Hello,

We equip police and army bomb disposal teams, and build their vehicles in our own workshop, about fifty a year. We now need a tracked, remotely driven bomb disposal robot with a manipulator arm, so that nobody has to walk up to a suspect object.

It has to pass 950 mm doorways and go into our vans. Without the arm it may be 1,800 mm long, and 1,300 mm high with its aerials. It may weigh 350 kg. With the arm stowed it should reach 16 km/h on roads and rough yards. It must climb a 35 degree slope, stay there without power, and get over a 300 mm step.

The hand must take objects up to 300 mm wide. It should carry 30 kg out to 1.2 m ahead of the tracks, and reach 1.8 m ahead when empty. Close in, the robot must lift 200 kg, for instance a gas cylinder or a fallen beam. Operators often have to hold a bag still and work on it at the same time.

Our chargers are for 48 V lithium packs, and a charge should last a 10 hour shift of mixed work. The robot is hosed down after every job, so it must be sealed to IP66. It is driven by radio, and by cable out to 150 m where jammers are running. If the link is lost it must stop and hold by itself, arm included.

We would like to build one for under 70,000 euros in parts and labour, without the operator's station. We repair these robots ourselves, with hand tools and a small stock of spares. How the parts are made, and who supplies them, is up to you.

Kind regards

---

**1. What the brief loads**

- Slope: 380 kg with the load pulls back with 380 × 9.81 × sin 35° = 2,140 N.
- Arm stretched level: 30 kg acts 2.86 m from the shoulder, which is 842 N m. The arm's own mass, estimated at 111 kg, adds about 1,440. The shoulder needs about 2,280 N m.
- Close lift: 200 kg is 1,962 N.

**2. Springs inside narrow tracks**

Fixed rollers would be simpler. At 16 km/h a wheel of 99 mm radius, track included, climbs a 40 mm stone in about 18 ms, which means some 25 g at the hull. So each side gets four sprung swing arms, 160 mm long. The three road wheels on each side have about 44 mm of travel.

Every wheel on an arm is a pair of discs with a 56 mm gap. The track's 36 mm guide lugs, the 44 mm arm and the damper share that gap, so the suspension adds no width. Two 150 mm tracks, 15 mm gaps and a 520 mm hull make 850 mm.

The arm stands at the nose, so the leading springs are stiffer: 81,500 × 9⁴ / (8 × 43³ × 7) = 120 N/mm, against about 51 for the others. The idler's axle lies 356 mm up, so a 300 mm step meets the track below it.

**3. Drive and brakes**

The sprocket's 11 teeth move 11 × 72 = 792 mm of track a turn. At 380 rpm that is 5.0 m/s. Each 3 kW drive gives 115 N m, 285 at its peak. On the 126 mm cord radius, two give 1,825 N and 4,520 N. The slope is therefore a short climb on peak torque.

The spring brakes hold 2 × 16 × 12 / 0.126 = 3,050 N. The outer taper roller bearing sits within 8 mm of the track's middle plane, so track pull hardly bends the shaft.

**4. The turret at the nose**

A turret in mid-hull would spare the leading wheels, but it needs an arm 0.4 m longer for the same reach ahead, and it takes the battery's place. I put it at the nose, 50 mm behind the leading axle. The price is that tipping, not motor torque, limits reach. Strain gauges in the shoulder post, the joint angles and an inclinometer let the controller stop a move before the hull tips.

**5. One joint module, used three times**

A coaxial drive would set a 266 mm gearmotor across the arm. A worm at 85 mm centres lets the motor lie inside the 115 mm tube. A plain worm wheel of 131 mm pitch diameter would see 2,400 / 0.0656 = 36.6 kN on its bronze teeth. A 3.68:1 planetary stage after it cuts that to 10.5 kN.

The module gives 2.3 × 20 × 0.92 × 41 × 0.40 × 3.68 × 0.95 = 2,430 N m, and is rated at 2,400. The worm doesn't run back, and a spring brake backs it up.

The elbow needs only about half of this, and the turret on a 35° side slope 2,280 × sin 35° = 1,310 N m. The cost aim and the small stock of spares decide it: turret, shoulder and elbow share gears, motor and bearings. The output runs in a 32915 and a 32008 taper roller bearing. At 3,300 N m peak the upper arm's tube spigot sees 3,300,000 / 44,500 = 74 MPa.

**6. The 200 kg bypasses the hand**

In the claw, 200 kg would load the wrist with 1,962 × 0.61 = 1,200 N m. A wrist for that would weigh down the whole arm. Instead the load hangs from a swivel eye on the elbow housing. At 0.5 m from the turret the shoulder sees 981 N m, plus at most about 430 from the folded arm.

**7. Wrist and claw**

- Wrist pitch needs 30 × 9.81 × 0.61 = 180 N m, plus about 30 for the hand. A worm set at 55 mm centres gives 0.55 × 35 × 0.8 × 43 × 0.40 = 265.
- Forearm roll sees up to about 230 N m when the wrist is bent square and the auxiliary arm lies folded. Its actuator gives 0.75 × 581 × 0.65 = 283, and two taper roller bearings carry the bending.
- Claw roll is rated at 87 N m, enough for 30 kg hung 0.29 m off its axis.
- One worm between two wheels closes both jaws, and parallel links open them to 371 mm. Each finger presses with 100 / 0.22 = 455 N. Held by friction alone, 30 kg needs a coefficient of 0.32 at the rubber pads. Wet pads may not give that, so the jaws' motor, gears and links must be sized for the usual double grip, 2 × 455 = 910 N a finger. The heavier hand must stay within what wrist and shoulder can carry.

**8. A second, light hand**

Changing tools doesn't help when one hand must keep holding. A slim auxiliary arm on the wrist joint's back folds along the forearm. Its pitch joint uses the wrist's gear set and motor.

**9. A hull that can be hosed**

The 22 mm aluminium side and drive plates carry all running gear. They are pocketed to a 4 mm skin, with solid pads under each mounting. Joints are screwed on sealant. The lids compress 3.04 mm foam to 2 mm on metal spacers.

**10. Power and cables**

A 48 V, 100 Ah pack sits low in the middle bay. Slip rings pass supply and data through turret, shoulder and elbow, so no cable twists there. Copper network cable ends at about 100 m, so the tether is optical fibre. The stop button or a lost link ramps the drives down in 1.5 s. After 2 s the contactor opens and all brakes fall.

**Making fifty a year**

- Side, drive and rear plates: 6061 plate, pocketed on a router with corner radii of 5 to 8 mm.
- Bulkheads and sheet covers: laser-cut. Belly and tray: laser-cut and folded.
- Joint housings: 7075, milled from billet. Casting patterns don't pay at this volume.
- Wheels, caps, shafts and arm tubes: turned, then milled where needed. The upper arm tubes are slow to turn.
- Tyres: pressed in simple two-part moulds and bonded on.
- Bought: tracks, dampers, gear sets, motors, actuators, slip rings, battery, drives and cameras.

**Assembly and service**

1. Screw the bulkheads to the right side. Slide in the turret module with its deck from the front, since its motor passes through the front bulkhead. Then add the rear wall and the left side.
2. Fit pivots, swing arms, rollers and sprockets.
3. Lay each track over them, put the idler in its loop, then tension and clamp it.
4. Close the belly; add battery, electronics tray, hatch and rear deck.
5. Mount post, upper arm, forearm, claw and auxiliary arm. Thread the cables before each joint's cap goes on.
6. Service: the caps come off without opening a gear chamber. The claw's gripper comes off by four screws.

**Check against the brief**

- Size: met for hull, tracks and aerials. 850 mm wide against 950, 1,598 long with the idler fully forward against 1,800, 1,150 high against 1,300. The height with the arm folded is to be tested.
- Mass, 350 kg: missed. The estimate is 385 kg. Losing 35 kg would take a smaller elbow joint, with its own spares, and more. Can your vans take 385 kg and the changes named here?
- 16 km/h: the drives turn fast enough for 18 km/h. Holding 16 km/h on rough yards, and hard braking from that speed, are to be tested.
- 35° slope: to be tested for grip and motor heat. The brakes hold 3,050 N against 2,335 N at the estimated mass and 30 kg, and the peak torque is enough to climb.
- 300 mm step: to be tested.
- 300 mm objects: met, 371 mm.
- 30 kg in the claw: missed. With the usual double grip, and a coefficient of 0.32, the jaws hold only 15 kg until they are made stronger.
- Reach of 1.2 m with 30 kg, and 1.8 m empty: to be tested. I estimate about 1.3 m and 2.0 m before the hull sets the limit. The shoulder has only about 5% in hand when stretched level with the auxiliary arm folded, and next to none with it unfolded forward. The heavier hand will take from both reach and torque, so both must be worked out again.
- 200 kg close in: missed for a gas cylinder. The shoulder's torque is met at 0.5 m: 981 + 430 = 1,411 N m against 2,400. Stability is to be tested; the load hangs only about 0.1 m ahead of the tracks, and rises only about 50 mm before it swings in over them. A gas cylinder some 230 mm thick would rub on them, so a motor-driven foot that folds down under the nose must allow lifts further out; its size and weight, and the shoulder's torque out there, have to be worked out.
- Holding and working at once: missed for small bags. The auxiliary arm reaches so much further than the claw that their tips stay nearly 0.5 m apart. The boom must be shortened and its gripper set over toward the claw until the tips meet; how it then folds has to be worked out. Work on larger bags is to be tested.
- 48 V: not shown for your chargers. The pack takes 54.6 V and 20 A through its own socket; which voltage, current and plug do yours have? 10 hours: to be tested; 4.8 kWh allows 480 W on average.
- IP66: to be tested.
- Radio and 150 m cable: to be tested, the cable with a bought reel.
- Stop on lost link: to be tested.
- 70,000 euros: not costed. Suppliers' prices and workshop hours must be added up before release. The shared joint module, plate and billet parts without casting tools, and bought tracks serve it.
- Repair with hand tools and few spares: not shown. Bearings and bushes are pressed in and tyres bonded on, so the pullers and spares have to be listed, and the repairs tried.

Trade-offs I accept, except the first and last points, which stay open:

- The idler is clamped rigid, so the track slackens while wheels are pushed up, and only its lugs guide it then. The slack at full wheel travel must be worked out, and fast turns on rough ground tested; if the track can come off, the idler needs a sprung tensioner.
- The battery is charged in place and isn't quick to change.
- The wrist body comes off only after the auxiliary arm.
- Suppliers must still confirm the ratings of gears, actuators and brakes.

The stronger jaws, the nose foot and the shorter boom aren't in the model that follows yet. Please build only one, for the tests above, once all three are drawn, and send none out to a job until it has passed them.

design.py (build123d, millimetres) builds the pieces and their assembly, and ends with product, the parts list, where each made piece names the folder of its shop programs. Its other words: bodies: what moves as one, the first standing still; joins: how the copies of a body hold; joints: a tree, each at 0 in the pose drawn; stops: copies that meet at the end of a range; loops: pins that close a linkage; couples: gears, screws, belts and cables; springs: their two ends; cables: drawn only; order: each copy with the way it comes from, and how far; show: about six seconds of the product at work; bends: pressed aside as the other moves; yearly: how many are made in a year; spec: the ratings, loads, sizes and flows of such a product; drives: what moves each axis; tools: tool points with their payload. Part 1 of 6:

FILE: design.py
"""Tracked bomb disposal robot: sprung twin-wheel running gear, a seven-joint arm and an auxiliary arm."""

import math
from collections import defaultdict
from contextlib import contextmanager
from functools import cache
from types import SimpleNamespace as Sizes

from build123d import *


# ---------------------------------------------------------------- fits
PLAY = 0.05  # off a shaft or spigot that runs or slides in
PILOT_PLAY = 0.15  # off a large spigot that centres a screwed flange
PRESS = 0.03  # on a shaft that is pressed in; twice as much on a bronze bush
BUSH_CLOSE = 0.04  # a bronze bush is bored so much larger, and closes by it as it is pressed in
SEAT = 0.02  # a bearing's shaft is so much larger (m6), and its housing so much smaller (N7)
BALL_SEAT = 0.006  # the same for a small ball bearing (k5, K6)
PIN_FIT = 0.02  # a dowel's hole is reamed so much smaller on one side of a joint, and larger on the other
SHIM = 0.5  # behind one outer ring of each pair of taper rollers; peeled to set their preload
SEAL_T, SEAL_SEAT = 1.9, 1.3  # a cover's foam gasket, and its rebate: the cover seats on metal at 32% of squeeze
FINE_PITCH = 1.5  # M12 x 1.5 of glands and panel parts, EN 60423
CLEAR = {3: 3.4, 4: 4.5, 5: 5.5, 6: 6.6, 8: 9, 10: 11, 12: 13.5}  # ISO 273 medium
PITCH = {3: 0.5, 4: 0.7, 5: 0.8, 6: 1, 8: 1.25, 10: 1.5, 12: 1.75, 16: 2}
CAP_HEAD = {3: 5.5, 4: 7, 5: 8.5, 6: 10, 8: 13, 10: 16, 12: 18}
HEX_KEY = {3: 2.5, 4: 3, 5: 4, 6: 5, 8: 6, 10: 8, 12: 10}
SINK = 2.24  # ISO 10642 head, in diameters

# ---------------------------------------------------------------- hull (x forward, z up)
HULL_HALF, PLATE, WEB, RIB, RIM, POCKET_R = 260, 22, 4, 4, 6.5, 5
INNER_HALF = HULL_HALF - PLATE
TAIL_X, SEAM_X, NOSE_X = -745, -470, 650
BELLY_Z, SIDE_TOP, BEVEL = 155, 405, 65
RIB_PITCH, RIB_ROWS = 45, (235, 285, 335)
RING_RIB_R, RING_SPOKES, ARCH_R, EYE_AT, EYE_R, EYE_BORE = 64, 8, 105, (86, 302), 15, 20  # spoked rings round pivots and struts, an arch over each small wheel, and a round eye
HORN = (32, 26)  # the side plate's front corner rises: length, height
BULKHEAD_X, BULKHEAD_T = (-330, 200), 12.7
WALL_SCREW_Z = (185, 280, 375)
REAR_T, REAR_SCREW_Z = 20, (250, 315, 380)
REAR_SLOT, REAR_SLOT_Y, REAR_SLOT_Z = (60, 20, 6), (-196, -126, -56, 56, 126, 196), 387  # the row of shallow pockets in the rear wall's upper band
SPLICE_W, SPLICE_PITCH = 56, 28
BELLY_T, BELLY_BEND, TAIL_LIP = 4.76, 7, 30
BELLY_SCREW_X = (-650, -575, -500, *range(-9 * RIB_PITCH, 12 * RIB_PITCH, 2 * RIB_PITCH), 570)  # under every second rib
END_SCREW_Y = (-170, 0, 170)
GASKET_T, GASKET_GAP, SPACER_D, HATCH_T = 3.04, 2, 8, 2.66  # spacers stop the lids at 34% of squeeze
RAIL_H, RAIL_SCREWS = 18, [(y, SIDE_TOP - 6) for y in (-205, -85, 85, 205)]
LID_TOP, LID_SKIN = 445, 6
LID_SCREW_X, HATCH_SCREW_X = (-700, -570, -450, -352), (-308, -185, -40, 105, 180)
TOP_SCREW_Y = HULL_HALF - PLATE / 2
DECK_T, DECK_SCREW_X, DECK_SCREW_Y = 15, (235, 410, 520, 625), range(-175, 176, 70)
DECK_GREASE_X = 600  # the turret's grease nipple and vent screw, ahead of the turntable
DECK_SEAL = (110, 130, 7)  # flush with the deck, so that no water stands round the turret's shaft
ANTENNAS, MAST_AT, STOP_AT, ISOLATOR_AT = ((-647, -200), (-494, 200)), (-471, 120), (-477, -200), (-368, -90)
SOCKETS = ((-420, 125), (-385, 90))
ISOLATOR_LEVER, TRUNK_LANDING_X, TRUNK_CLIP_X, HATCH_PLUG_X, ANGLED_PLUG = 62, -150, 60, 170, (38, 15)  # the plug's reach, and the height of its tail
VENT_AT, CONTROL_FUSE_AT = (-680, 150), (-368, -140)
MAST_D, MAST_L, MAST_FOOT_H, WHIP_L, ANTENNA_BASE_H = 28, 610, 75, 605, 100
CAMERA_Z = (275, 370)  # front, rear
BATTERY, TERMINAL_Y, TERMINAL_Z = (305, 440, 200), 30, 345
BEARER, BATTERY_GAP = (280, 30, 9.53), 5  # the pack stands clear of the floor, and of the bulkhead that cools the traction drives
CHARGE_Z, CHARGE_PORT, CHARGE_FLANGE = 290, (-26, 178), 38  # the socket in the rear wall, and the pack's own port (y, z)
TETHER_Z = 330  # the socket of the 200 m fibre tether, between charge socket and rear camera
BATTERY_PEGS, BATTERY_SCREWS = ([(y, z) for y in (-190, 190)] for z in (215, 345))
TRAY_X, TRAY_Z, TRAY_T, TRAY_LIP, TRAY_BEND = (-548, -378), 320, 1.9, 48, 2.5
BOARD, BOARD_HOLES, BOARD_T, STANDOFF_H, STANDOFF_D = (160, 100), (150, 90), 1.6, 8, 4.2
TRAY_BAYS = dict(power=-160, control=-52, computer=62, radio=165)
# The boards' sockets, x toward the tail
POWER_PLUGS = {"supply": (-66, -28), "coil": (-66, -4), "stop": (-66, 22), "computer": (66, -32), "radio": (66, -16), "cameras": (66, 0), "control": (66, 22)}
CONTROL_PLUGS, PLUG_H = {"track bus": (-66, 20), "arm bus": (-66, -20), "supply": (66, 22), "link": (66, -20)}, 9

# ---------------------------------------------------------------- running gear
TRACK_Y, TRACK_W, TRACK_BAND, TRACK_TREAD, TRACK_PITCH, TRACK_CORD = 350, 150, 14, 8, 72, 10
TRACK_LINKS = 49  # 3,528 along the cord, which is the way round the wheels as they stand
LUG_H, LUG_W, LUG_BASE, LUG_TIP = 28, 36, 36, 18
ROAD_R, LARGE_R, ROLLER_R, GUIDE_R, TYRE_T = 77, 100, 60, 57, 6
WHEEL_W, WHEEL_GAP, WHEEL_SPOKES, AXLE_D = 42, 56, 8, 25
CAP_D, CAP_T = 40, 6
TRACK_T = TRACK_BAND + TRACK_TREAD
ROAD_X0, ROAD_PITCH, LEAD_X = -393, 270, 465
ROAD_WHEELS = [*((ROAD_X0 + k * ROAD_PITCH, TRACK_T + ROAD_R) for k in range(3)), (LEAD_X, TRACK_T + LARGE_R)]
SPROCKET_AT, IDLER_AT, ROLLERS = (-634, 287), (684, 356), ((-255, 416), (279, 416))
SPROCKET_R, SPROCKET_TEETH, RIM_SCREW_R = 116, 11, 104
CAGE_W, CAGE_RING, CAGE_RING_W, TOOTH_W, TOOTH_FOOT = 72, (80, 86), 12, 18, 94
HUB_R, HUB_POCKETS, HUB_SCREW_R, RIM_BORE, RIM_WEB, RIM_W = 90, 9, 83, 150, 10, 34
SWING_L, SWING_H, SWING_T, SWING_LUG = 160, 62, 44, (-100, 44)
SWING_ANGLES = (36, 36, 36, 41)
LEAD_HEAD, LEAD_PIN = 48, (6, 45)  # the leading arm's smaller head lets the track's lugs pass
STRUT_L, STRUT_LEANS, STRUT_EYE, STRUT_EYE_W = 200, (6, 6, 6, 38), 22, 22
EYE_SLEEVE, SLEEVE_BORE, BUMP_STOP = 14, 8.1, (26, 13)
SPRING_L, SPRING_TOP = 125, 52
ROAD_SPRING, LEAD_SPRING = Sizes(d=48, wire=7, free=135, coils=7), Sizes(d=52, wire=9, free=134, coils=7)
FLANGE_R, FLANGE_T, FLANGE_SCREW_R = 40, 8, 32
PIVOT_BORE, BUSH_D, BUSH_L = 40, 30, 22
BOSSES = ((-227, 288), (312, 280))
ROLLER_FOOT, ROLLER_PLATE = [(x, z) for x in (-32, 32) for z in (-46, -26)], 12
STUB_FOOT, STUB_SEAT, CROSS_PIN = 36, 8, (6, 50)
TENSIONER_X, TENSIONER_H, CLAMP_X, IDLER_ARM_X, IDLER_ARM_H = (476, 572), 76, 556, 520, 52
TENSIONER_SCREWS, TENSIONER_DOWELS = [(x, z) for x in (488, 532) for z in (-16, 16)], [(488, 0), (560, 0)]
IDLER_TRAVEL, JACK_LUG, JACK_L = (-8, 20), (497, 512), 55  # slackens the track by 13, and takes up 33
CARRIER_R, CARRIER_SCREW_R, GEARBOX_SCREW_R, CARRIER_SINK = 65, 55, 80, 3
DRIVE_BEARINGS, DRIVE_SHAFT_D, DRIVE_END_D = (-3, 73), 40, 32

# ---------------------------------------------------------------- arm
TURRET_X, TURRET_Z, SHOULDER_Z = 415, 234, 523
UPPER_L, FORE_L, AUX_RISE = 990, 1260, 35
SHOULDER_LEAN, FORE_DIP, CLAW_DIP, AUX_LIFT = 21.5, 13.5, 6, 6
TABLE_R, TABLE_T, POST_T, POST_FOOT, POST_TOP_R, POST_SCREW_X = 160, 20, 40, 95, 70, (-75, -38, 38, 75)
POST_DOWEL_X, LOAD_SENSOR, LOAD_SENSOR_X, LOAD_SENSOR_Y = (-56.5, 56.5), (12, 24, 6), (-73, 73), -118
FLANGE_D, OUTPUT_T, OUTPUT_SCREW_R = 110, 12, 41  # the main joints' output flange, 8 x M10
COVER_T, COVER_BOSS, COVER_SCREW_R = 8, 1, 90
THROUGH_SCREW_R = 17.5  # 6 x M6 through the small joints' hollow shafts
MAIN_DOWELS, SMALL_DOWELS = (10, 24, 43, 4, 45), (6, 16, 19.5, 3, 0)  # diameter, length, radius, count, first angle
DOWEL_HOLE = MAIN_DOWELS[1] / 2 + 2
TURRET_DOWEL, DECK_DOWEL_HOLE = (112, -85), 10.5  # in the main housing's back corner: it takes the turret's torque into the deck
TUBE_DOWELS, TUBE_DOWEL_HOLE = (8, 28, 66, 4, 45), (8.2, 8.5)  # pressed through the main motor plate: they take the upper arm's twist from housing to tube
JAW_RATIO = 36
# A worm joint turns about its z, with the output toward +z. Its worm lies along y at x = offset. Three lip seals shut the gears in with their grease;
# encoder and cables lie in a dry room beyond z = -dry, under a cap that carries no bearing. Inside sizes
MAIN = Sizes(name="Main", r=98, half=65, offset=85, back=147, corner=25, chamber=84, mouth=78, cap_r=94, cap_t=10, cap_screw=(6, 87, 6, 0), dry=53.5, room=74, floor=69,
             shaft=56, bore=32, land=70, hub=46.5, tail=59, bearing=(75, 105, 20), seal=(70, 90, 7), inner_seal=(40, 62, 8), splines=(8, 10, 5), teeth=41, wheel=(62.2, 34),
             worm_d=45.2, worm_collar=30, worm_bore=47, worm_seat=62, worm_bearing=(25, 52, 19.25), worm_end=22, worm_seal=(22, 42, 7), plug=(40, 8, 33, 6, 8), way=(12, 43, 24, 123),
             relief=(25, 44, 14, 158), plate=(124, 152, 12), bolts=(8, 66, (-10.5, 10.5)), tube=(115, 99), motor=(80, 85, 125, 38, 18), motor_screw=(6, 34))
WRIST = Sizes(name="Wrist", r=82, half=52, offset=-55, back=107, corner=10, chamber=50, mouth=61.5, cap_r=80, cap_t=16, cap_screw=(5, 70, 5, 180), dry=36, room=None, floor=47,
              shaft=50, bore=20, land=55, hub=14, tail=39.5, bearing=(50, 72, 15), seal=(55, 70, 7), inner_seal=(50, 62, 5), splines=(2, 8, 3), teeth=43, wheel=(40.8, 20),
              worm_d=28, worm_collar=19, worm_bore=29, worm_seat=40, worm_bearing=(15, 35, 11.75), worm_end=12, worm_seal=(12, 28, 7), plug=(28, 5, 23, 4, 4), way=(8, 31, 16, 77),
              relief=(22, 38, 12.5, 140), plate=(104, 138, 10), bolts=(8, 60, (0,)), tube=(100, 86), motor=(42, 70, 80, 26, 14), motor_screw=(4, 23))
AUX = Sizes(**{**vars(WRIST), **dict(name="Aux", r=68, half=38, back=93, corner=8, cap_r=65, cap_t=12, cap_screw=(4, 57, 5, 24), room=54, way=(8, 25, 12, 63),
                                     plate=(76, 100, 8), bolts=(6, 43, (0,)), tube=(70, 58), relief=None)})
PARTITION, PARTITION_BOSS = (21, 30), 44  # the main housing's inner wall, and the boss of its second bearing
TAIL_BEARING, TAIL_BEARING_AT = (40, 68, 19), -24  # 32008
# In a main joint the worm wheel carries the sun of a planetary stage, whose ring is keyed in the housing and whose carrier is splined on the shaft
STAGE = Sizes(module=1.5, sun=38, planet=32, ring=102, planets=5, face=(23, 41), plate=(63, 4.5), lobe=12, lobes=(90, 150, 210, 270), screw_r=31)
STAGE_RATIO = 1 + STAGE.ring / STAGE.sun
SUN_BUSH, SUN_WASHER, SUN_FLOAT = (45, 50, 40), (45, 55, 1), 0.2
CAPSULE = Sizes(d=31, flange=(45, 4), seat=73, end=-40, screw_r=19, stay=(-8, 8), pin=(3, 40, 7))  # the slip ring in a main joint's shaft
CLAMP_RING, CLAMP_PILOT = (54, 4), (25, 3)  # of the small joints: diameter and floor, and its pilot in the shaft
LIFTING_EYE = Sizes(d=56, hole=30, foot=34, h=58, shank=18, z=-38, seat=(36, 2))  # on the front of the elbow's drum, behind the forearm
SEAT_FLANGE, SEAT_SCREW_R, SEAT_SLOT = 7, 56, (-46, 12, 80, 11, 16.5)  # the small joints' bearing seat; its cable slot: x, y, length, width, depth
NIPPLE_AT, DRAIN_X, HOSE_FITTING_H = (8, 0), 14, 16  # grease goes in through the worm's plug, and out at a screw in the housing
WRIST_HOLLOWS = (65, 21, 96, ((-84, -50), (-22, 22), (50, 84)))  # under its cap: radius, width, depth, arcs
CABLE_BUSH_T = 1
STAND_OFF, PILOT = 4, 2  # small joints: housing to driven piece, and the shaft's pilot in that piece
# A box joins two tubes: length, across flats, across corners, bore, its sockets' diameter, depth and screws, the tubes' diameter, window, screw rows and pitch
UPPER_BOX = Sizes(name="Upper arm", l=295, flats=120, d=160, bore=107, socket=110, deep=70, screw=(5, 10), tube=115, window=(66, 76, 219), rows=43, pitch=80)
FORE_BOX = Sizes(name="Forearm", l=298, flats=106, d=142, bore=94, socket=96, deep=70, screw=(5, 10), tube=100, window=(58, 76, 222), rows=38, pitch=82)
AUX_BOX = Sizes(name="Boom", l=245, flats=80, d=108, bore=64, socket=66, deep=40, screw=(4, 12), tube=70, window=(40, 55, 190), rows=29, pitch=64)
SOCKET_SCREWS, BOX_COVER_T, SEAL_W = (10, 24), 3.04, 5.5
UPPER_BOX_AT, FORE_BOX_AT, AUX_BOX_AT, AUX_END = (UPPER_L - UPPER_BOX.l) / 2, (203, 578), 340, 888
ROOT_R, ROOT_HALF, ROOT_L, ROOT_POCKET, ROOT_CAP_R, ROOT_FLOOR = 61, 56, 128, 100, 57, 15
ROOT_BLEND, REST_AT, REST_R, REST_H = 3, 232, 42, 28
SERVO, SERVO_HOLES, SERVO_AT, SERVO_PLUGS, STUB = (90, 50, 22), (76, 30), 124, ((-33, -11, 11, 33), (-15, 0, 15)), 5
ROLL_D, ROLL_SEAT, ROLL_SCREWS, ROLL_BEARING = 86, 30, (8, 23), (65, 85, 10)
FORE_BEARING, FORE_ROLL, FORE_ROLL_FLANGE = (60, 85, 17), (125, 165, 179, 187), 67  # where the forearm's reducer, motor, brake and encoder end
HAND_ROLL, HAND_ROLL_FLANGE = (54, 80, 92, 98), 18  # the same for the claw's, whose flange lies between the wrist's body and the can
FUSE_HOLDER, FORE_FUSE_AT, JUNCTION, JUNCTION_AT, JUNCTION_PLUGS = (16, 24, 16), (59, 15), (34, 48, 16), 68, (8, 15)
WRIST_SERVO, WRIST_SERVO_AT, WRIST_SERVO_PLUGS, WRIST_CAMERA_PLUG = (40, 52, 14), 28, (-13, 0, 13), (12, 7)
BOOM_SERVO, BOOM_SERVO_AT, BOOM_SERVO_PLUGS = (34, 70, 14), 120, (20, 8)
CLAW_BOX = Sizes(back=-38, front=150, flats=112, d=146, bore=80, can=(118, 98, 62), can_screw_r=54)
NECK_END, NECK_FLANGE = 165, 106
WRIST_LID = (152, 80, 18)
AUX_CASE = Sizes(l=215, h=92, w=70, wall=6, at=662, lift=46, saddles=(110, 185), saddle_from=98, socket=25, axis=52)
SADDLE_FLANK, CABLE_SLEEVE = 40, (11, 28)
# A gripper points along its z and opens along x; the inner pivots lie at z = 0
CLAW = Sizes(name="Claw", pivot=37.5, outer=(96, -8), link=220, back=115, front=35, half=26, ear=10, blend=7, cheek=8, inner=(12, 27, 18, 25), outside=(12, 13, 9, 28),
             shaft=20, hex=17, bush=24, key=(6, 6, 50), seal=(17, 1.5, 2), pin=12, screw=6, cap=(22, 4), module=1.5, worm=(24, 12), collar=17, bearing=(12, 26, 9), worm_bush=(16, 8), bar=(28, 8, 19), spigot=1.5, motor=(42, 150, 45),
             flange=(106, 106, 12, 52), flange_screws=(6, 20, 42), cheek_screws=(4, 29, -52, 18), finger=(185, 20.5, 16, 16), swing=(-4.4, 50))
PINCER = Sizes(name="Aux", pivot=20, outer=(52, -5), link=130, back=45, front=20, half=14, ear=5, blend=4, cheek=4, inner=(5, 13, 9, 5), outside=(5, 7, 5, 6),
               shaft=10, hex=8, bush=12, key=(3, 3, 25), seal=(8, 1, 1.3), pin=6, screw=3, cap=(12, 2.5), module=0.8, worm=(12.8, 6), collar=9, bearing=(6, 14, 5), worm_bush=(9, 4), bar=(15, 5, 10), spigot=1, motor=(22, 90, 22),
               flange=(62, 58, 6, 8), flange_screws=(4, 20, 24), cheek_screws=(3, 16, -27, 10.5), finger=(88, 15, 9, 13), swing=(-0.4, 28))
FINGER_PAD, FINGERTIP, LINK_SPOT = (120, 30, 3.04), (58, 36, 17), 14
SHAFT_CAP_D, SHAFT_CAP_SCREW_R = 38, 14
WORM_FLOAT = 0.1  # a jaw worm's end play


# ================================================================ helpers

def polar(r, angle, at=(0, 0)):
    return at[0] + r * math.cos(math.radians(angle)), at[1] + r * math.sin(math.radians(angle))


def circle_of(r, count, start=0, at=(0, 0)):
    return [polar(r, start + k * 360 / count, at) for k in range(count)]


def corners(x, y):
    return [(i * x, j * y) for i in (-1, 1) for j in (-1, 1)]


def frame(origin, z, x=None):
    """A place whose z, and x if it is given, point as named."""
    return Plane(origin, x_dir=x or ((0, 1, 0) if abs(z[0]) > 0.9 else (1, 0, 0)), z_dir=z).location


def up(z):
    return frame((0, 0, z), (0, 0, 1))


def down(z):
    return frame((0, 0, z), (0, 0, -1))


def on(way, points):
    """Places at the given points, all looking the same way."""
    return [frame(p, way) for p in points]


def above(z, points):
    return on((0, 0, 1), [(x, y, z) for x, y in points])


def below(z, points):
    return on((0, 0, -1), [(x, y, z) for x, y in points])


def profile(*points):
    """Half section of a turned piece: (radius, z), with a third number for a chamfer at that corner."""
    line = []
    for before, p, after in zip(points[-1:] + points[:-1], points, points[1:] + points[:1]):
        here = Vector(p[0], p[1])
        line += [here + (Vector(q[0], q[1]) - here).normalized() * p[2] for q in (before, after)] if any(p[2:]) else [here]
    with BuildSketch(Plane.XZ) as section:
        with BuildLine():
            Polyline(*line, close=True)
        make_face()
    return section.sketch


def outline(*points, plane=Plane.XY):
    """A polygon, with a third number for a radius at that corner."""
    with BuildSketch(plane) as shape:
        with BuildLine():
            Polyline(*[p[:2] for p in points], close=True)
        make_face()
        for p in points:
            if len(p) > 2:
                fillet(shape.vertices().sort_by_distance((p[0], p[1], 0))[0], p[2])
    return shape.sketch


def peg(places, d, length, mode=Mode.ADD):
    """Round bodies that reach from each place along its -z."""
    with Locations(*places):
        Cylinder(d / 2, length, align=(Align.CENTER, Align.CENTER, Align.MAX), mode=mode)


def bore(places, d, depth, lead_in=0):
    peg(places, d, depth, Mode.SUBTRACT)
    if lead_in:
        with Locations(*places):
            Cone(d / 2, d / 2 + lead_in, lead_in, align=(Align.CENTER, Align.CENTER, Align.MAX), mode=Mode.SUBTRACT)


def tapped(places, m, depth):
    bore(places, m, depth)


def clearance(places, m, depth, head=0):
    """Screw holes; head: the depth of a counterbore."""
    bore(places, CLEAR[m], depth)
    if head:
        bore(places, CAP_HEAD[m] + 1, head)


def countersunk(places, m, depth):
    bore(places, CLEAR[m], depth, lead_in=(SINK * m - CLEAR[m]) / 2)


def block(x, y, z, mode=Mode.ADD):
    with Locations(((x[0] + x[1]) / 2, (y[0] + y[1]) / 2, (z[0] + z[1]) / 2)):
        Box(abs(x[1] - x[0]), abs(y[1] - y[0]), abs(z[1] - z[0]), mode=mode)


def pocket(place, length, width, depth, r):
    with BuildSketch(Plane(place)) as shape:
        SlotOverall(length, width) if 2 * r >= width else RectangleRounded(length, width, r)
    extrude(shape.sketch, amount=-depth, mode=Mode.SUBTRACT)


def keyway(radius, z, key):
    """DIN 6885 form A, in a shaft along z, on its +x side."""
    width, height, length = key
    pocket(frame((radius + 1, 0, z), (1, 0, 0), (0, 0, 1)), length, width, key_depth(key) + 1, width / 2)


def key_depth(key):
    return round(0.6 * key[1], 1)


def keyway_top(radius, key):
    return radius - key_depth(key) + key[1] + 0.3


def hub_keyway(radius, z, key):
    block((0, keyway_top(radius, key)), (-key[0] / 2, key[0] / 2), z, Mode.SUBTRACT)


def dowel_spots(dowels):
    return circle_of(*dowels[2:])


def rebate(place, window, band):
    """The seat of a gasket round a window (length, width, corner radius)."""
    pocket(place, window[0] + 2 * band, window[1] + 2 * band, SEAL_SEAT, window[2] + band)


def gasket(window, band):
    """Closed-cell foam, for that seat."""
    with BuildPart() as seal:
        with BuildSketch():
            RectangleRounded(window[0] + 2 * band - 0.4, window[1] + 2 * band - 0.4, window[2] + band - 0.2)
            RectangleRounded(*window, mode=Mode.SUBTRACT)
        extrude(amount=SEAL_T)
    return seal.part


def milled(fields, r):
    """What a cutter of radius r clears of each field between ribs; fields too small for it stay solid."""
    cleared = []
    for field in fields.faces():
        try:
            core = field.outer_wire().offset_2d(-r, Kind.INTERSECTION)
            face = Face(core.offset_2d(r, Kind.ARC))
        except (RuntimeError, ValueError):
            continue
        if face.is_valid and 8 * r * r < face.area < field.area and all(field.distance_to(core @ (k / 8)) < 1e-3 for k in range(8)) \
                and field.outer_wire().distance_to(core) > r - 0.01:
            cleared.append(face)
    return cleared


def sectors(r_in, r_out, count, rib, r, z):
    """Pockets between spokes."""
    with BuildSketch(Plane.XY.offset(z)) as shape:
        Circle(r_out)
        Circle(r_in, mode=Mode.SUBTRACT)
        with PolarLocations(r_out / 2, count, start_angle=180 / count):
            Rectangle(r_out + 2, rib, mode=Mode.SUBTRACT)
        fillet([v for v in shape.vertices() if abs(v.Y) > 1e-6], r)
    return shape.sketch


def wrap(wheels, grow=0):
    """The line round a row of wheels (x, y, radius), taken anticlockwise."""
    turns = [math.degrees(math.atan2(b[1] - a[1], b[0] - a[0]) - math.acos((a[2] - b[2]) / math.dist(a[:2], b[:2])))
             for a, b in zip(wheels, wheels[1:] + wheels[:1])]
    edges = []
    for a, b, start, end in zip(wheels, wheels[1:] + wheels[:1], turns[-1:] + turns[:-1], turns):
        arc = [polar(a[2] + grow, start + (end - start) % 360 * k / 2, a) for k in range(3)]
        edges += [Edge.make_three_point_arc(*arc), Edge.make_line(arc[2], polar(b[2] + grow, end, b))]
    return Wire(edges)


def drum(d, z0, z1, edge=2, hollow=0, inner_edge=0):
    with BuildPart() as body:
        revolve(profile((hollow / 2, z0, inner_edge), (d / 2, z0, edge), (d / 2, z1, edge), (hollow / 2, z1, inner_edge)), Axis.Z)
    return body.part


def ring(bore_d, outer_d, z0, z1):
    return drum(outer_d, z0, z1, 0, bore_d)


def turned_over(piece):
    """The left-hand piece."""
    with BuildPart() as left:
        add(piece)
        mirror(about=Plane.XZ, mode=Mode.REPLACE)
    return left.part


# ================================================================ standard parts

@cache
def screw(kind, m, length):
    """Cap: ISO 4762. Flat: ISO 10642. Button: ISO 7380. Hex: ISO 4017."""
    head = {"Cap": [(CAP_HEAD[m] / 2, 0), (CAP_HEAD[m] / 2, m), (0, m)],
            "Flat": [(SINK * m / 2, 0), (0, 0)],
            "Button": [(0.875 * m + 0.3 * (m < 6), 0), (0.85 * m, 0.2 * m), (0.4 * m, 0.55 * m), (0, 0.55 * m)],
            "Hex": [(0, 0)]}[kind]
    with BuildPart() as piece:
        revolve(profile((0, -length), (m / 2, -length), (m / 2, -(SINK - 1) * m / 2 * (kind == "Flat")), *head), Axis.Z)
        if kind == "Hex":
            with BuildSketch():
                RegularPolygon(CAP_HEAD[m] / 2, 6, major_radius=False)
            extrude(amount=0.64 * m)
        else:
            with BuildSketch(Plane.XY.offset(head[-1][1])):
                RegularPolygon(HEX_KEY[m] / 2 * (1 if kind == "Cap" else 0.8), 6, major_radius=False)
            extrude(amount=-0.45 * m, mode=Mode.SUBTRACT)
    return piece.part


@cache
def nut(m, height):
    with BuildPart() as piece:
        with BuildSketch():
            RegularPolygon(CAP_HEAD[m] / 2, 6, major_radius=False)
            Circle(m / 2, mode=Mode.SUBTRACT)
        extrude(amount=height)
    return piece.part


@cache
def race(size, outer):
    """One ring of a rolling bearing (bore, outside, width); the rolling elements count to the outer one."""
    d, outside, width = size
    split = d + 0.32 * (outside - d)
    return drum(outside, 0, width, 0.3, split + 0.1) if outer else drum(split, 0, width, 0, d, 0.3)


@cache
def thrust_washer(size, housing):
    """One side of a thrust ball bearing (bore, outside, height); the balls count to the housing's."""
    d, outside, height = size
    return ring(d + 1, outside, 0.3 * height + 0.05, height) if housing else ring(d, outside - 0.2, 0, 0.3 * height)


@cache
def shim(bearing_size):
    return ring(bearing_size[1] - 8, bearing_size[1] - 0.3, 0, SHIM)


@cache
def dowel(dowels):
    """ISO 8734."""
    return drum(dowels[0], 0, dowels[1], dowels[0] / 10)


@cache
def lip_seal(size):
    d, outside, width = size
    with BuildPart() as piece:
        revolve(profile((d / 2, 0), (d / 2 + 1.5, 0), (d / 2 + 2, width - 2), (outside / 2 - 1.5, width - 2), (outside / 2 - 1.5, 0), (outside / 2, 0, 0.4),
                        (outside / 2, width), (d / 2 + 0.5, width), (d / 2, 2)), Axis.Z)
    return piece.part


@cache
def o_ring(d, cord):
    with BuildPart() as piece:
        Torus((d + cord) / 2, cord / 2)
    return piece.part


@cache
def parallel_key(key):
    """DIN 6885 form A: its length along x, standing on z = 0."""
    with BuildPart() as piece:
        with BuildSketch():
            SlotOverall(key[2], key[0])
        extrude(amount=key[1])
    return piece.part


# ================================================================ hull
# A plate of the right side is drawn as seen from outside: x forward, y up, its outer face at z = 0.

PIVOTS = [polar(SWING_L, angle, wheel) for wheel, angle in zip(ROAD_WHEELS, SWING_ANGLES)]
STRUT_FEET = [polar(math.hypot(*SWING_LUG), angle + math.degrees(math.atan2(SWING_LUG[1], SWING_LUG[0])), pivot) for pivot, angle in zip(PIVOTS, SWING_ANGLES)]
STRUT_HEADS = [polar(STRUT_L, 90 + lean, foot) for foot, lean in zip(STRUT_FEET, STRUT_LEANS)]
FLANGE_SCREWS = circle_of(FLANGE_SCREW_R, 4, 45)
BRACKET_SCREWS = [polar(FLANGE_SCREW_R, a) for a in (30, 150, 210, 330)]
DECK_TOP = TURRET_Z + MAIN.half + 2 + DECK_T
DECK_X = (BULKHEAD_X[1] + BULKHEAD_T / 2, NOSE_X)
KNEE_Z = BELLY_Z + BEVEL
REAR_LIP_Z = KNEE_Z + TAIL_LIP / 2 + 3
SIDE_WALL_SCREWS = [(x, z) for x in (*BULKHEAD_X, SEAM_X + SPLICE_PITCH / 2) for z in WALL_SCREW_Z]
SIDE_DECK_SCREWS = [(x, DECK_TOP - DECK_T / 2) for x in DECK_SCREW_X]
REAR_DECK_SCREWS = [(y, DECK_TOP - DECK_T / 2) for y in DECK_SCREW_Y]
DECK_NIPPLE, DECK_VENT = (DECK_GREASE_X, MAIN.offset + NIPPLE_AT[0]), (DECK_GREASE_X, DRAIN_X)
DRIVE_WALL_SCREWS = [*((TAIL_X + REAR_T / 2, z) for z in REAR_SCREW_Z), *((SEAM_X - SPLICE_PITCH / 2, z) for z in WALL_SCREW_Z)]
GEARBOX_SCREWS = circle_of(GEARBOX_SCREW_R, 4, 45)
DRIVE_KEY, DRIVE_BEARING, DRIVE_SEAL = (10, 8, 40), (40, 68, 19), (40, 62, 8)


def edge_holes(x0, x1):
    """Along the top and the bottom edge of a side plate, between two places."""
    return [x for x in (*LID_SCREW_X, *HATCH_SCREW_X) if x0 < x < x1], [x for x in BELLY_SCREW_X if x0 < x < x1]


def tap_edges(x0, x1):
    top, bottom = edge_holes(x0, x1)
    tapped(on((0, 1, 0), [(x, SIDE_TOP, -PLATE / 2) for x in top]), 5, 12)
    tapped(on((0, -1, 0), [(x, BELLY_Z, -PLATE / 2) for x in bottom]), 6, 13)


def edge_bosses(x0, x1):
    top, bottom = edge_holes(x0, x1)
    return [*((x, SIDE_TOP) for x in top), *((x, BELLY_Z) for x in bottom)]


@cache
def make_side_plate_right():
    horn_x, horn_z = NOSE_X - HORN[0], SIDE_TOP + HORN[1]
    edge = outline((SEAM_X, BELLY_Z), (NOSE_X - BEVEL, BELLY_Z, BELLY_BEND), (NOSE_X, KNEE_Z, BELLY_BEND), (NOSE_X, horn_z, 14), (horn_x, horn_z, 14),
                   (horn_x - HORN[1] / 2, SIDE_TOP, 14), (SEAM_X, SIDE_TOP))
    with BuildSketch() as within_rim:
        add(edge)
        offset(amount=-RIM)
    with BuildSketch() as spoked:
        Circle(RING_RIB_R - RIB)
        with PolarLocations(RING_RIB_R / 2, RING_SPOKES, start_angle=180 / RING_SPOKES):
            Rectangle(RING_RIB_R, RIB, mode=Mode.SUBTRACT)
    with BuildSketch() as fields:
        add(within_rim.sketch)
        with Locations(((SEAM_X + NOSE_X) / 2, 280)):
            with GridLocations(RIB_PITCH, 0, 23, 1):
                Rectangle(RIB, 260, mode=Mode.SUBTRACT)
        with Locations(*[(90, z) for z in RIB_ROWS]):
            Rectangle(1140, RIB, mode=Mode.SUBTRACT)
        with Locations(*[(x, BELLY_Z) for x, _ in ROAD_WHEELS[:3]]):
            add(Face(Wire.make_circle(ARCH_R), [Wire.make_circle(ARCH_R - RIB)]), mode=Mode.SUBTRACT)
        with Locations(*PIVOTS, *STRUT_HEADS):
            Circle(RING_RIB_R, mode=Mode.SUBTRACT)
            add(spoked.sketch)
        with Locations(EYE_AT):
            Circle(EYE_R, mode=Mode.SUBTRACT)
        add(within_rim.sketch, mode=Mode.INTERSECT)
        with Locations(*PIVOTS, *STRUT_HEADS, *BOSSES):
            Circle(FLANGE_R + 1, mode=Mode.SUBTRACT)
        with Locations(*SIDE_WALL_SCREWS, *SIDE_DECK_SCREWS):
            Circle(10, mode=Mode.SUBTRACT)
        with Locations(*edge_bosses(SEAM_X, NOSE_X)):
            Rectangle(13, 44, mode=Mode.SUBTRACT)
        with Locations(*[(x, z - 30) for x, z in ROLLERS]):
            Rectangle(84, 52, mode=Mode.SUBTRACT)
        with Locations((sum(TENSIONER_X) / 2, IDLER_AT[1])):
            Rectangle(TENSIONER_X[1] - TENSIONER_X[0], TENSIONER_H, mode=Mode.SUBTRACT)
    with BuildPart() as plate:
        extrude(edge, amount=PLATE, dir=(0, 0, -1))
        extrude(milled(fields.sketch, POCKET_R), amount=PLATE - WEB, dir=(0, 0, -1), mode=Mode.SUBTRACT)
        bore(above(0, [EYE_AT]), EYE_BORE, PLATE - WEB)
        bore(above(0, PIVOTS), PIVOT_BORE, PLATE, lead_in=0.5)
        bore(above(0, [*STRUT_HEADS, *BOSSES]), 20, 4, lead_in=0.5)  # pilots
        tapped(above(0, [*((x + u, z + v) for x, z in (*PIVOTS, *BOSSES) for u, v in FLANGE_SCREWS),
                         *((x + u, z + v) for x, z in STRUT_HEADS for u, v in BRACKET_SCREWS),
                         *((x + u, z + v) for x, z in ROLLERS for u, v in ROLLER_FOOT)]), 6, 15)
        tapped(above(0, [(x, IDLER_AT[1] + z) for x, z in TENSIONER_SCREWS]), 8, 15)
        bore(above(0, [(x, IDLER_AT[1] + z) for x, z in TENSIONER_DOWELS]), MAIN_DOWELS[0] - PIN_FIT, DOWEL_HOLE)
        clearance(above(0, SIDE_WALL_SCREWS), 6, PLATE, head=7)
        clearance(above(0, SIDE_DECK_SCREWS), 8, PLATE, head=9)
        tap_edges(SEAM_X, NOSE_X)
    return plate.part


@cache
def make_side_plate_left():
    return turned_over(make_side_plate_right())


@cache
def make_drive_plate_right():
    edge = outline((TAIL_X, KNEE_Z, BELLY_BEND), (TAIL_X + BEVEL, BELLY_Z, BELLY_BEND), (SEAM_X, BELLY_Z), (SEAM_X, SIDE_TOP), (TAIL_X, SIDE_TOP))
    gearbox = [(SPROCKET_AT[0] + u, SPROCKET_AT[1] + v) for u, v in GEARBOX_SCREWS]
    with BuildSketch() as fields:
        add(edge)
        offset(amount=-RIM)
        with Locations(SPROCKET_AT):
            Circle(CARRIER_R + 4, mode=Mode.SUBTRACT)
            for angle in range(0, 180, 45):
                Rectangle(480, RIB + 1, rotation=angle, mode=Mode.SUBTRACT)
        with Locations((SEAM_X - RIB_PITCH, 280)):
            Rectangle(RIB, 260, mode=Mode.SUBTRACT)
        with Locations(*DRIVE_WALL_SCREWS, *gearbox):
            Circle(11, mode=Mode.SUBTRACT)
        with Locations(*edge_bosses(TAIL_X, SEAM_X)):
            Rectangle(13, 44, mode=Mode.SUBTRACT)
    with BuildPart() as plate:
        extrude(edge, amount=PLATE, dir=(0, 0, -1))
        extrude(milled(fields.sketch, POCKET_R), amount=PLATE - WEB, dir=(0, 0, -1), mode=Mode.SUBTRACT)
        bore(above(0, [SPROCKET_AT]), 2 * CARRIER_R, CARRIER_SINK, lead_in=0.5)
        bore(above(0, [SPROCKET_AT]), 60, PLATE)  # the gearbox's pilot
        tapped(above(-CARRIER_SINK, circle_of(CARRIER_SCREW_R, 6, 0, SPROCKET_AT)), 6, 12)
        clearance(above(0, gearbox), 8, PLATE, head=9)
        clearance(above(0, DRIVE_WALL_SCREWS), 6, PLATE, head=7)
        tap_edges(TAIL_X, SEAM_X)
    return plate.part


@cache
def make_drive_plate_left():
    return turned_over(make_drive_plate_right())


CHARGE_SCREWS = corners(14, 14)


@cache
def make_rear_wall():
    """Seen from behind: x across, y up."""
    rows = ((REAR_LIP_Z + 14, 298), (304, 350))
    with BuildPart() as wall:
        block((-INNER_HALF, INNER_HALF), (KNEE_Z + 3, SIDE_TOP), (-REAR_T, 0))
        for low, high in rows:
            for x in (-170, -74, 74, 170):
                pocket(frame((x, (low + high) / 2, 0), (0, 0, 1)), 90, high - low, REAR_T - WEB, 8)
        for x in REAR_SLOT_Y:
            pocket(frame((x, REAR_SLOT_Z, 0), (0, 0, 1)), *REAR_SLOT, POCKET_R)
        for s in (-1, 1):
            tapped(on((s, 0, 0), [(s * INNER_HALF, z, -REAR_T / 2) for z in REAR_SCREW_Z]), 6, 17)
        tapped(on((0, 1, 0), [(y, SIDE_TOP, -REAR_T / 2) for y in END_SCREW_Y]), 5, 12)
        tapped(above(0, [(y, REAR_LIP_Z) for y in END_SCREW_Y]), 6, 13)
        tapped(above(0, [(0, CAMERA_Z[1]), (0, TETHER_Z)]), 12, REAR_T)
        bore(above(0, [(0, CHARGE_Z)]), 22, REAR_T)
        tapped(above(0, [(y, CHARGE_Z + z) for y, z in CHARGE_SCREWS]), 4, 10)
    return wall.part


SERVO_SCREWS = corners(SERVO_HOLES[0] / 2, SERVO_HOLES[1] / 2)
TRACTION_SERVO, CONTACTOR, FUSE_BOX, FUSE_SCREWS = (100, 130, 48), (56, 70, 64), (40, 100, 36), [(0, -43), (0, 43)]
# What the rear bulkhead carries on its rear face: place (y, z) and screw pattern
WALL_UNITS = {"Traction servo drive": ([(-115, 235), (115, 235)], corners(42, 57)), "Contactor": ([(-26, 225)], [(0, -28), (0, 28)]),
              "Main fuse": ([(32, 235)], FUSE_SCREWS), "Arm fuse": ([(212, 250)], FUSE_SCREWS), "Turret fuse": ([(-212, 250)], FUSE_SCREWS),
              "Tilt sensor": ([(212, 178)], [(0, -13), (0, 13)])}


def bulkhead(windows, holes=(), taps=()):
    """Seen from behind: x across (the robot's -y), y up."""
    with BuildPart() as wall:
        block((-INNER_HALF, INNER_HALF), (BELLY_Z, SIDE_TOP), (-BULKHEAD_T, 0))
        for y, z, width, height in windows:
            pocket(frame((-y, z, 0), (0, 0, 1)), width, height, BULKHEAD_T, 14)
        for s in (-1, 1):
            tapped(on((s, 0, 0), [(s * INNER_HALF, z, -BULKHEAD_T / 2) for z in WALL_SCREW_Z]), 6, 17)
        if holes:
            clearance(above(0, [(-y, z) for y, z in holes]), 8, BULKHEAD_T)
            tapped(above(0, [(-y, z) for y, z in taps]), 4, BULKHEAD_T)
            clearance(above(0, RAIL_SCREWS), 5, BULKHEAD_T)
            bore(above(0, [(-CHARGE_PORT[0], CHARGE_PORT[1])]), 18, BULKHEAD_T)
        else:
            tapped(on((0, 1, 0), [(y, SIDE_TOP, -BULKHEAD_T / 2) for y in END_SCREW_Y]), 5, 12)
            clearance(above(0, REAR_DECK_SCREWS), 8, BULKHEAD_T)
    return wall.part


@cache
def make_rear_bulkhead():
    taps = [(y + u, z + v) for spots, pattern in WALL_UNITS.values() for y, z in spots for u, v in pattern]
    return bulkhead([(0, 352, 320, 82)], BATTERY_PEGS + BATTERY_SCREWS, taps)


@cache
def make_front_bulkhead():
    return bulkhead([(MAIN.offset, TURRET_Z - 3, 220, 126), (-125, TURRET_Z - 3, 170, 126)])


@cache
def make_hatch_rail():
    """On the rear bulkhead, in its frame: the hatch's rear edge is screwed down on it."""
    with BuildPart() as rail:
        block((0.3 - INNER_HALF, INNER_HALF - 0.3), (SIDE_TOP - RAIL_H, SIDE_TOP), (-BULKHEAD_T, 0))
        tapped(above(0, RAIL_SCREWS), 5, BULKHEAD_T)
        tapped(on((0, 1, 0), [(y, SIDE_TOP, -BULKHEAD_T / 2) for y in END_SCREW_Y]), 5, 10)
    return rail.part


TRAY_SCREWS = [(SEAM_X + dx, TRAY_Z + 38) for dx in (-SPLICE_PITCH / 2, SPLICE_PITCH / 2)]


@cache
def make_splice_bar():
    """Bridges the seam of side plate and drive plate, inside; y = 0 is the plates' mid height."""
    mid = WALL_SCREW_Z[1]
    with BuildPart() as bar:
        with BuildSketch():
            RectangleRounded(SPLICE_W, 2 * (WALL_SCREW_Z[2] - mid + 14), 5)
        extrude(amount=-BULKHEAD_T)
        tapped(above(0, [(dx, z - mid) for dx in (-SPLICE_PITCH / 2, SPLICE_PITCH / 2) for z in WALL_SCREW_Z]), 6, BULKHEAD_T)
        tapped(above(0, [(x - SEAM_X, z - mid) for x, z in TRAY_SCREWS]), 5, BULKHEAD_T)
    return bar.part


def folded(points, t, r):
    """A sheet folded along a line of (x, z), with its thickness on the right hand and r inside the bends."""
    with BuildSketch(Plane.XZ) as section:
        with BuildLine():
            FilletPolyline(*points, radius=r)
            offset(amount=t, side=Side.RIGHT, kind=Kind.INTERSECTION, closed=True)
        make_face()
    return section.sketch


BELLY_LINE = [(TAIL_X, KNEE_Z + TAIL_LIP), (TAIL_X, KNEE_Z), (TAIL_X + BEVEL, BELLY_Z), (NOSE_X - BEVEL, BELLY_Z), (NOSE_X, KNEE_Z), (NOSE_X, DECK_TOP)]
BELLY_SCREWS = [*on((0, 0, -1), [(x, s * TOP_SCREW_Y, BELLY_Z - BELLY_T) for x in BELLY_SCREW_X for s in (-1, 1)]),
                *on((-1, 0, 0), [(TAIL_X - BELLY_T, y, REAR_LIP_Z) for y in END_SCREW_Y]),
                *on((1, 0, 0), [(NOSE_X + BELLY_T, y, DECK_TOP - DECK_T / 2) for y in END_SCREW_Y])]


@cache
def make_belly_pan():
    with BuildPart() as pan:
        extrude(folded(BELLY_LINE, BELLY_T, BELLY_BEND), amount=HULL_HALF, both=True)
        clearance(BELLY_SCREWS, 6, BELLY_T)
        bore(on((1, 0, 0), [(NOSE_X + BELLY_T, 0, CAMERA_Z[0])]), 12.5, BELLY_T)
    return pan.part


@cache
def make_turret_deck():
    """Its top face at z = 0, the turret's axis at the origin."""
    x0, x1 = (x - TURRET_X for x in DECK_X)
    with BuildPart() as deck:
        block((x0, x1), (-INNER_HALF, INNER_HALF), (-DECK_T, 0))
        bore([down(-DECK_T)], 2 * MAIN.r + PILOT_PLAY, COVER_T - 2, lead_in=0.5)
        bore([up(0)], DECK_SEAL[1] - 4, DECK_T)
        bore([up(0)], *DECK_SEAL[1:])
        countersunk(above(0, circle_of(COVER_SCREW_R, 12, 15)), 6, DECK_T)
        bore(below(-DECK_T, [(-TURRET_DOWEL[1], TURRET_DOWEL[0])]), MAIN_DOWELS[0] + PIN_FIT, DECK_DOWEL_HOLE)
        for s in (-1, 1):
            tapped(on((0, s, 0), [(x - TURRET_X, s * INNER_HALF, -DECK_T / 2) for x in DECK_SCREW_X]), 8, 19)
        tapped(on((1, 0, 0), [(x1, y, -DECK_T / 2) for y in END_SCREW_Y]), 6, 13)
        tapped(on((-1, 0, 0), [(x0, y, -DECK_T / 2) for y in DECK_SCREW_Y]), 8, 20)
        tapped(above(0, [(x - TURRET_X, y) for x, y in (DECK_NIPPLE, DECK_VENT)]), 6, DECK_T)
    return deck.part


LID_SCREWS = [*((x, s * TOP_SCREW_Y) for x in LID_SCREW_X for s in (-1, 1)), *((TAIL_X + REAR_T / 2, y) for y in END_SCREW_Y)]
RAIL_X = BULKHEAD_X[0] + BULKHEAD_T
HATCH_SCREWS = [*((x, s * TOP_SCREW_Y) for x in HATCH_SCREW_X for s in (-1, 1)), *((x, y) for x in (RAIL_X, BULKHEAD_X[1]) for y in END_SCREW_Y)]
LID_H = LID_TOP - SIDE_TOP - GASKET_GAP
FOOT_SCREWS = circle_of(23, 3, 30)
HATCH_SERVO_AT = (90, -110)
HATCH_PLUGS = [(HATCH_PLUG_X, y) for _, y in SOCKETS]


@cache
def make_deck_gasket():
    with BuildPart() as seal:
        block((TAIL_X, DECK_X[0]), (1 - HULL_HALF, HULL_HALF - 1), (0, GASKET_T))
        for x0, x1 in ((TAIL_X + REAR_T, BULKHEAD_X[0] - BULKHEAD_T / 2), (RAIL_X + BULKHEAD_T / 2, BULKHEAD_X[1] - BULKHEAD_T / 2)):
            pocket(frame(((x0 + x1) / 2, 0, GASKET_T), (0, 0, 1)), x1 - x0, 2 * INNER_HALF, GASKET_T, 5)
        bore(above(GASKET_T, LID_SCREWS + HATCH_SCREWS), SPACER_D + 0.2, GASKET_T)
    return seal.part

@cache
def make_rear_deck():
    """The raised lid over the electronics; its top face at z = 0."""
    x0, x1 = TAIL_X, BULKHEAD_X[0]
    with BuildPart() as lid:
        extrude(outline(*[(x, y, 8) for x, y in ((x0, -HULL_HALF), (x1, -HULL_HALF), (x1, HULL_HALF), (x0, HULL_HALF))]), amount=LID_H, dir=(0, 0, -1))
        pocket(frame(((x0 + REAR_T + x1 - 6) / 2, 0, -LID_H), (0, 0, -1)), x1 - 6 - x0 - REAR_T, 2 * INNER_HALF + 6, LID_H - LID_SKIN, 16)
        clearance(above(0, LID_SCREWS), 5, LID_H)
        bore(above(0, [STOP_AT, ISOLATOR_AT]), 22.3, LID_SKIN)  # IEC 60947-5-1 panel hole, with its key notch
        for x, y in (STOP_AT, ISOLATOR_AT):
            pocket(frame((x, y + 8, 0), (0, 0, 1), (0, 1, 0)), 11, 3.3, LID_SKIN, 1.65)
        bore(above(0, [*ANTENNAS, MAST_AT]), 14, LID_SKIN)
        tapped(above(0, [(x + u, y + v) for x, y in (*ANTENNAS, MAST_AT) for u, v in FOOT_SCREWS]), 4, LID_SKIN)
        tapped(above(0, [*SOCKETS, VENT_AT]), 12, LID_SKIN)
    return lid.part


@cache
def make_battery_hatch():
    x0, x1, y = BULKHEAD_X[0] + 0.5, DECK_X[0], HULL_HALF - 1
    with BuildPart() as hatch:
        extrude(outline((x0, -y, 4), (x1, -y, 4), (x1, y, 4), (x0, y, 4)), amount=HATCH_T, dir=(0, 0, -1))
        clearance(above(0, HATCH_SCREWS), 5, HATCH_T)
        clearance(above(0, [(HATCH_SERVO_AT[0] + u, HATCH_SERVO_AT[1] + v) for u, v in SERVO_SCREWS]), 3, HATCH_T)
        bore(above(0, HATCH_PLUGS), 12.5, HATCH_T)
    return hatch.part


TRAY_HALF, TRAY_MID = INNER_HALF - BULKHEAD_T, sum(TRAY_X) / 2
TRAY_UNITS = {"Computer": ("computer", (160, 110, 48)), "Radio": ("radio", (130, 70, 32))}
UNIT_SCREWS, CONVERTER, STOP_RELAY = corners(55, 25), (124, 64, 22), (120, 70, 22.5)
TRAY_LINE = [(TRAY_T - TRAY_HALF, TRAY_LIP), (TRAY_T - TRAY_HALF, 0), (TRAY_HALF - TRAY_T, 0), (TRAY_HALF - TRAY_T, TRAY_LIP)]


@cache
def make_electronics_tray():
    """x runs across the hull (the robot's y), y toward the tail; the floor's upper face at z = 0."""
    with BuildPart() as tray:
        extrude(folded(TRAY_LINE, TRAY_T, TRAY_BEND), amount=(TRAY_X[1] - TRAY_X[0]) / 2, both=True)
        for s in (-1, 1):
            clearance(on((s, 0, 0), [(s * TRAY_HALF, TRAY_MID - x, z - TRAY_Z) for x, z in TRAY_SCREWS]), 5, TRAY_T)
        bore(above(0, [(TRAY_BAYS[bay] + v, u) for bay in ("power", "control") for u, v in corners(BOARD_HOLES[0] / 2, BOARD_HOLES[1] / 2)]), STANDOFF_D, TRAY_T)
        clearance(above(0, [(TRAY_BAYS[bay] + v, u) for bay in TRAY_BAYS for u, v in UNIT_SCREWS]), 4, TRAY_T)
    return tray.part


def bare_board():
    with BuildPart() as board:
        with BuildSketch():
            Rectangle(*BOARD)
            with Locations(*corners(BOARD_HOLES[0] / 2, BOARD_HOLES[1] / 2)):
                Circle(1.6, mode=Mode.SUBTRACT)
        extrude(amount=BOARD_T)
    return board.part


@cache
def make_power_board():
    return bare_board()


@cache
def make_control_board():
    return bare_board()


@cache
def make_antenna_base():
    with BuildPart() as base:
        revolve(profile((4, -4), (6.9, -4, 0.5), (6.9, 0), (28, 0), (28, 5, 0.5), (12, 5), (12, ANTENNA_BASE_H, 1), (4, ANTENNA_BASE_H)), Axis.Z)
        tapped([up(ANTENNA_BASE_H)], 12, 16)
        clearance(above(5, FOOT_SCREWS), 4, 5)
    return base.part


@cache
def make_mast_foot():
    with BuildPart() as foot:
        revolve(profile((5, -4), (6.9, -4, 0.5), (6.9, 0), (28, 0), (28, 5, 0.5), (16, 5), (16, 38), (20, 38), (20, MAST_FOOT_H, 2),
                        (MAST_D / 2 + 0.05, MAST_FOOT_H, 0.5), (MAST_D / 2 + 0.05, MAST_FOOT_H - 30), (5, MAST_FOOT_H - 30)), Axis.Z)
        clearance(above(5, FOOT_SCREWS), 4, 5)
        tapped(on((0, -1, 0), [(0, -20, MAST_FOOT_H - 15)]), 6, 8)
    return foot.part


@cache
def make_mast_tube():
    return ring(MAST_D - 4, MAST_D, 0, MAST_L)


@cache
def make_mast_camera():
    """Four-way camera head, with a spigot for a 24 mm bore."""
    with BuildPart() as head:
        with BuildSketch():
            RectangleRounded(72, 48, 6)
        with BuildSketch(Plane.XY.offset(44)):
            RectangleRounded(90, 60, 6)
        loft()
        peg([up(0)], MAST_D - 4.1, 25)
        peg([*on((1, 0, 0), [(46, 0, 24)]), *on((-1, 0, 0), [(-46, 0, 24)]), *on((0, 1, 0), [(0, 31, 24)]), *on((0, -1, 0), [(0, -31, 24)])], 20, 12)
    return head.part


@cache
def make_antenna():
    with BuildPart() as whip:
        revolve(profile((0, -14), (6, -14), (6, 0), (12, 0), (12, 24), (7, 28), (7, 38), (12, 42), (12, 110), (8, 116), (8, 130), (10.5, 134),
                        (10.5, WHIP_L - 22), (13, WHIP_L - 20), (13, WHIP_L, 4), (0, WHIP_L)), Axis.Z)
    return whip.part


def panel_part(head, neck, length):
    """A part that is screwed or clamped in a panel at z = 0: head is its outline above, from the rim to the axis."""
    with BuildPart() as part:
        revolve(profile((0, -length), (neck / 2, -length), (neck / 2, 0), *head), Axis.Z)
    return part.part


@cache
def make_bullet_camera():
    return panel_part([(18, 0), (18, 24, 1.5), (12, 24), (10, 21), (0, 21)], 12, 14)


@cache
def make_socket():
    return panel_part([(17, 0), (17, 8), (14, 8), (14, 26), (17, 26), (17, 70, 3), (0, 70)], 12, 14)


@cache
def make_angled_plug():
    """A panel socket with its plug, whose tail points along -x."""
    reach, height = ANGLED_PLUG
    with BuildPart() as plug:
        add(panel_part([(10, 0), (10, 6), (8.5, 6), (8.5, height + 9, 2), (0, height + 9)], 12, 10))
        peg([frame((-reach, 0, height), (-1, 0, 0))], 14, reach)
    return plug.part


@cache
def make_cable_clip():
    """A loop on an adhesive foot, for a cable along x."""
    with BuildPart() as clip:
        block((-10, 10), (-10, 10), (0, 2))
        peg([frame((4, 0, 6.5), (1, 0, 0))], 11, 8)
        bore([frame((4, 0, 6.5), (1, 0, 0))], 7.2, 8)
    return clip.part


@cache
def make_charge_socket():
    """A square-flange socket under its screw cap."""
    with BuildPart() as inlet:
        add(panel_part([(14, 0), (14, 20, 2), (0, 20)], 21.5, REAR_T))
        with BuildSketch():
            RectangleRounded(CHARGE_FLANGE, CHARGE_FLANGE, 4)
        extrude(amount=4)
        clearance(above(4, CHARGE_SCREWS), 4, 4)
    return inlet.part


@cache
def make_tether_socket():
    """An M12 fibre socket under its screw cap."""
    return panel_part([(10, 0), (10, 22, 2), (0, 22)], 12, 14)


@cache
def make_vent():
    return panel_part([(9, 0), (9, 7, 2), (0, 7)], 12, 8)


@cache
def make_gland():
    with BuildPart() as gland:
        add(panel_part([(8.4, 0), (8.4, 3.5), (6, 3.5), (6, 5.5), (8.4, 5.5), (8.4, 17), (6, 22), (0, 22)], 12, 10))
        bore([up(22)], 7.1, 32)
    return gland.part


def operator(head):
    """A switch's 22 mm operator, with the nose that keys it in the panel."""
    with BuildPart() as knob:
        add(panel_part(head, 22, 12))
        block((-1.5, 1.5), (0, 12.2), (1 - LID_SKIN, 0))
    return knob.part


@cache
def make_stop_button():
    return operator([(14.5, 0), (14.5, 10), (9, 10), (9, 14), (15, 17), (15, 27, 2), (0, 27)])


@cache
def make_isolator():
    """Its lever points to the tail."""
    with BuildPart() as knob:
        add(operator([(14, 0), (14, 2), (9, 2), (9, 12, 1), (0, 12)]))
        with BuildSketch(Plane.XY.offset(3)):
            SlotCenterPoint((-ISOLATOR_LEVER / 2, 0), (0, 0), 12)
        extrude(amount=8)
    return knob.part


@cache
def switch_block(half):
    """The contact block behind a 22 mm operator; it clamps the panel."""
    with BuildPart() as contacts:
        block((-half, half), (-half, half), (-LID_SKIN - 40, -LID_SKIN))
        bore([up(-LID_SKIN)], 22, 6)
    return contacts.part


def boxed(size, holes, m, depth, terminals=0):
    """A cased unit that stands on z = 0, with tapped holes underneath."""
    with BuildPart() as unit:
        with BuildSketch():
            RectangleRounded(size[0], size[1], 4)
        extrude(amount=size[2])
        tapped(below(0, holes), m, depth)
    return unit.part


def footed(size, holes):
    """A cased unit on a 4 mm base with screw holes."""
    with BuildPart() as unit:
        block((-size[0] / 2, size[0] / 2), (-size[1] / 2, size[1] / 2), (0, 4))
        block((2 - size[0] / 2, size[0] / 2 - 2), (14 - size[1] / 2, size[1] / 2 - 14), (4, size[2]))
        clearance(above(4, holes), 4, 4)
    return unit.part


def with_sockets(unit, places):
    with BuildPart() as plugged:
        add(unit)
        peg(places, 11, STUB)
    return plugged.part


@cache
def make_servo_drive():
    return with_sockets(boxed(SERVO, SERVO_SCREWS, 3, 8), above(SERVO[2] + STUB, [(x, y) for x in SERVO_PLUGS[0] for y in SERVO_PLUGS[1]]))


BOOM_SERVO_SCREWS = corners(12, 29)


@cache
def make_boom_servo_drive():
    return with_sockets(boxed(BOOM_SERVO, BOOM_SERVO_SCREWS, 3, 8), above(BOOM_SERVO[2] + STUB, corners(*BOOM_SERVO_PLUGS[::-1])))


@cache
def make_hand_junction():
    """Supply and data go in at two sockets, and out to each hand at a fused hybrid socket."""
    with BuildPart() as case:
        with BuildSketch():
            RectangleRounded(*JUNCTION[:2], 3)
        extrude(amount=JUNCTION[2])
    return with_sockets(case.part, above(JUNCTION[2] + STUB, corners(*JUNCTION_PLUGS)))


@cache
def make_computer():
    return boxed(TRAY_UNITS["Computer"][1], UNIT_SCREWS, 4, 10)


@cache
def make_radio():
    return boxed(TRAY_UNITS["Radio"][1], UNIT_SCREWS, 4, 10)


@cache
def make_traction_servo_drive():
    return footed(TRACTION_SERVO, WALL_UNITS["Traction servo drive"][1])


@cache
def make_contactor():
    return footed(CONTACTOR, WALL_UNITS["Contactor"][1])


@cache
def make_fuse():
    return footed(FUSE_BOX, FUSE_SCREWS)


@cache
def make_fuse_holder():
    with BuildPart() as holder:
        with BuildSketch():
            RectangleRounded(*FUSE_HOLDER[:2], 2)
        extrude(amount=FUSE_HOLDER[2])
    return holder.part


@cache
def make_converter():
    return boxed(CONVERTER, UNIT_SCREWS, 4, 10)


@cache
def make_stop_relay():
    return boxed(STOP_RELAY, UNIT_SCREWS, 4, 10)


@cache
def make_tilt_sensor():
    return footed((36, 40, 20), WALL_UNITS["Tilt sensor"][1])


BATTERY_Z = BELLY_Z + BEARER[2]


@cache
def make_battery_bearer():
    with BuildPart() as bearer:
        with BuildSketch():
            RectangleRounded(*BEARER[:2], 5)
        extrude(amount=BEARER[2])
    return bearer.part
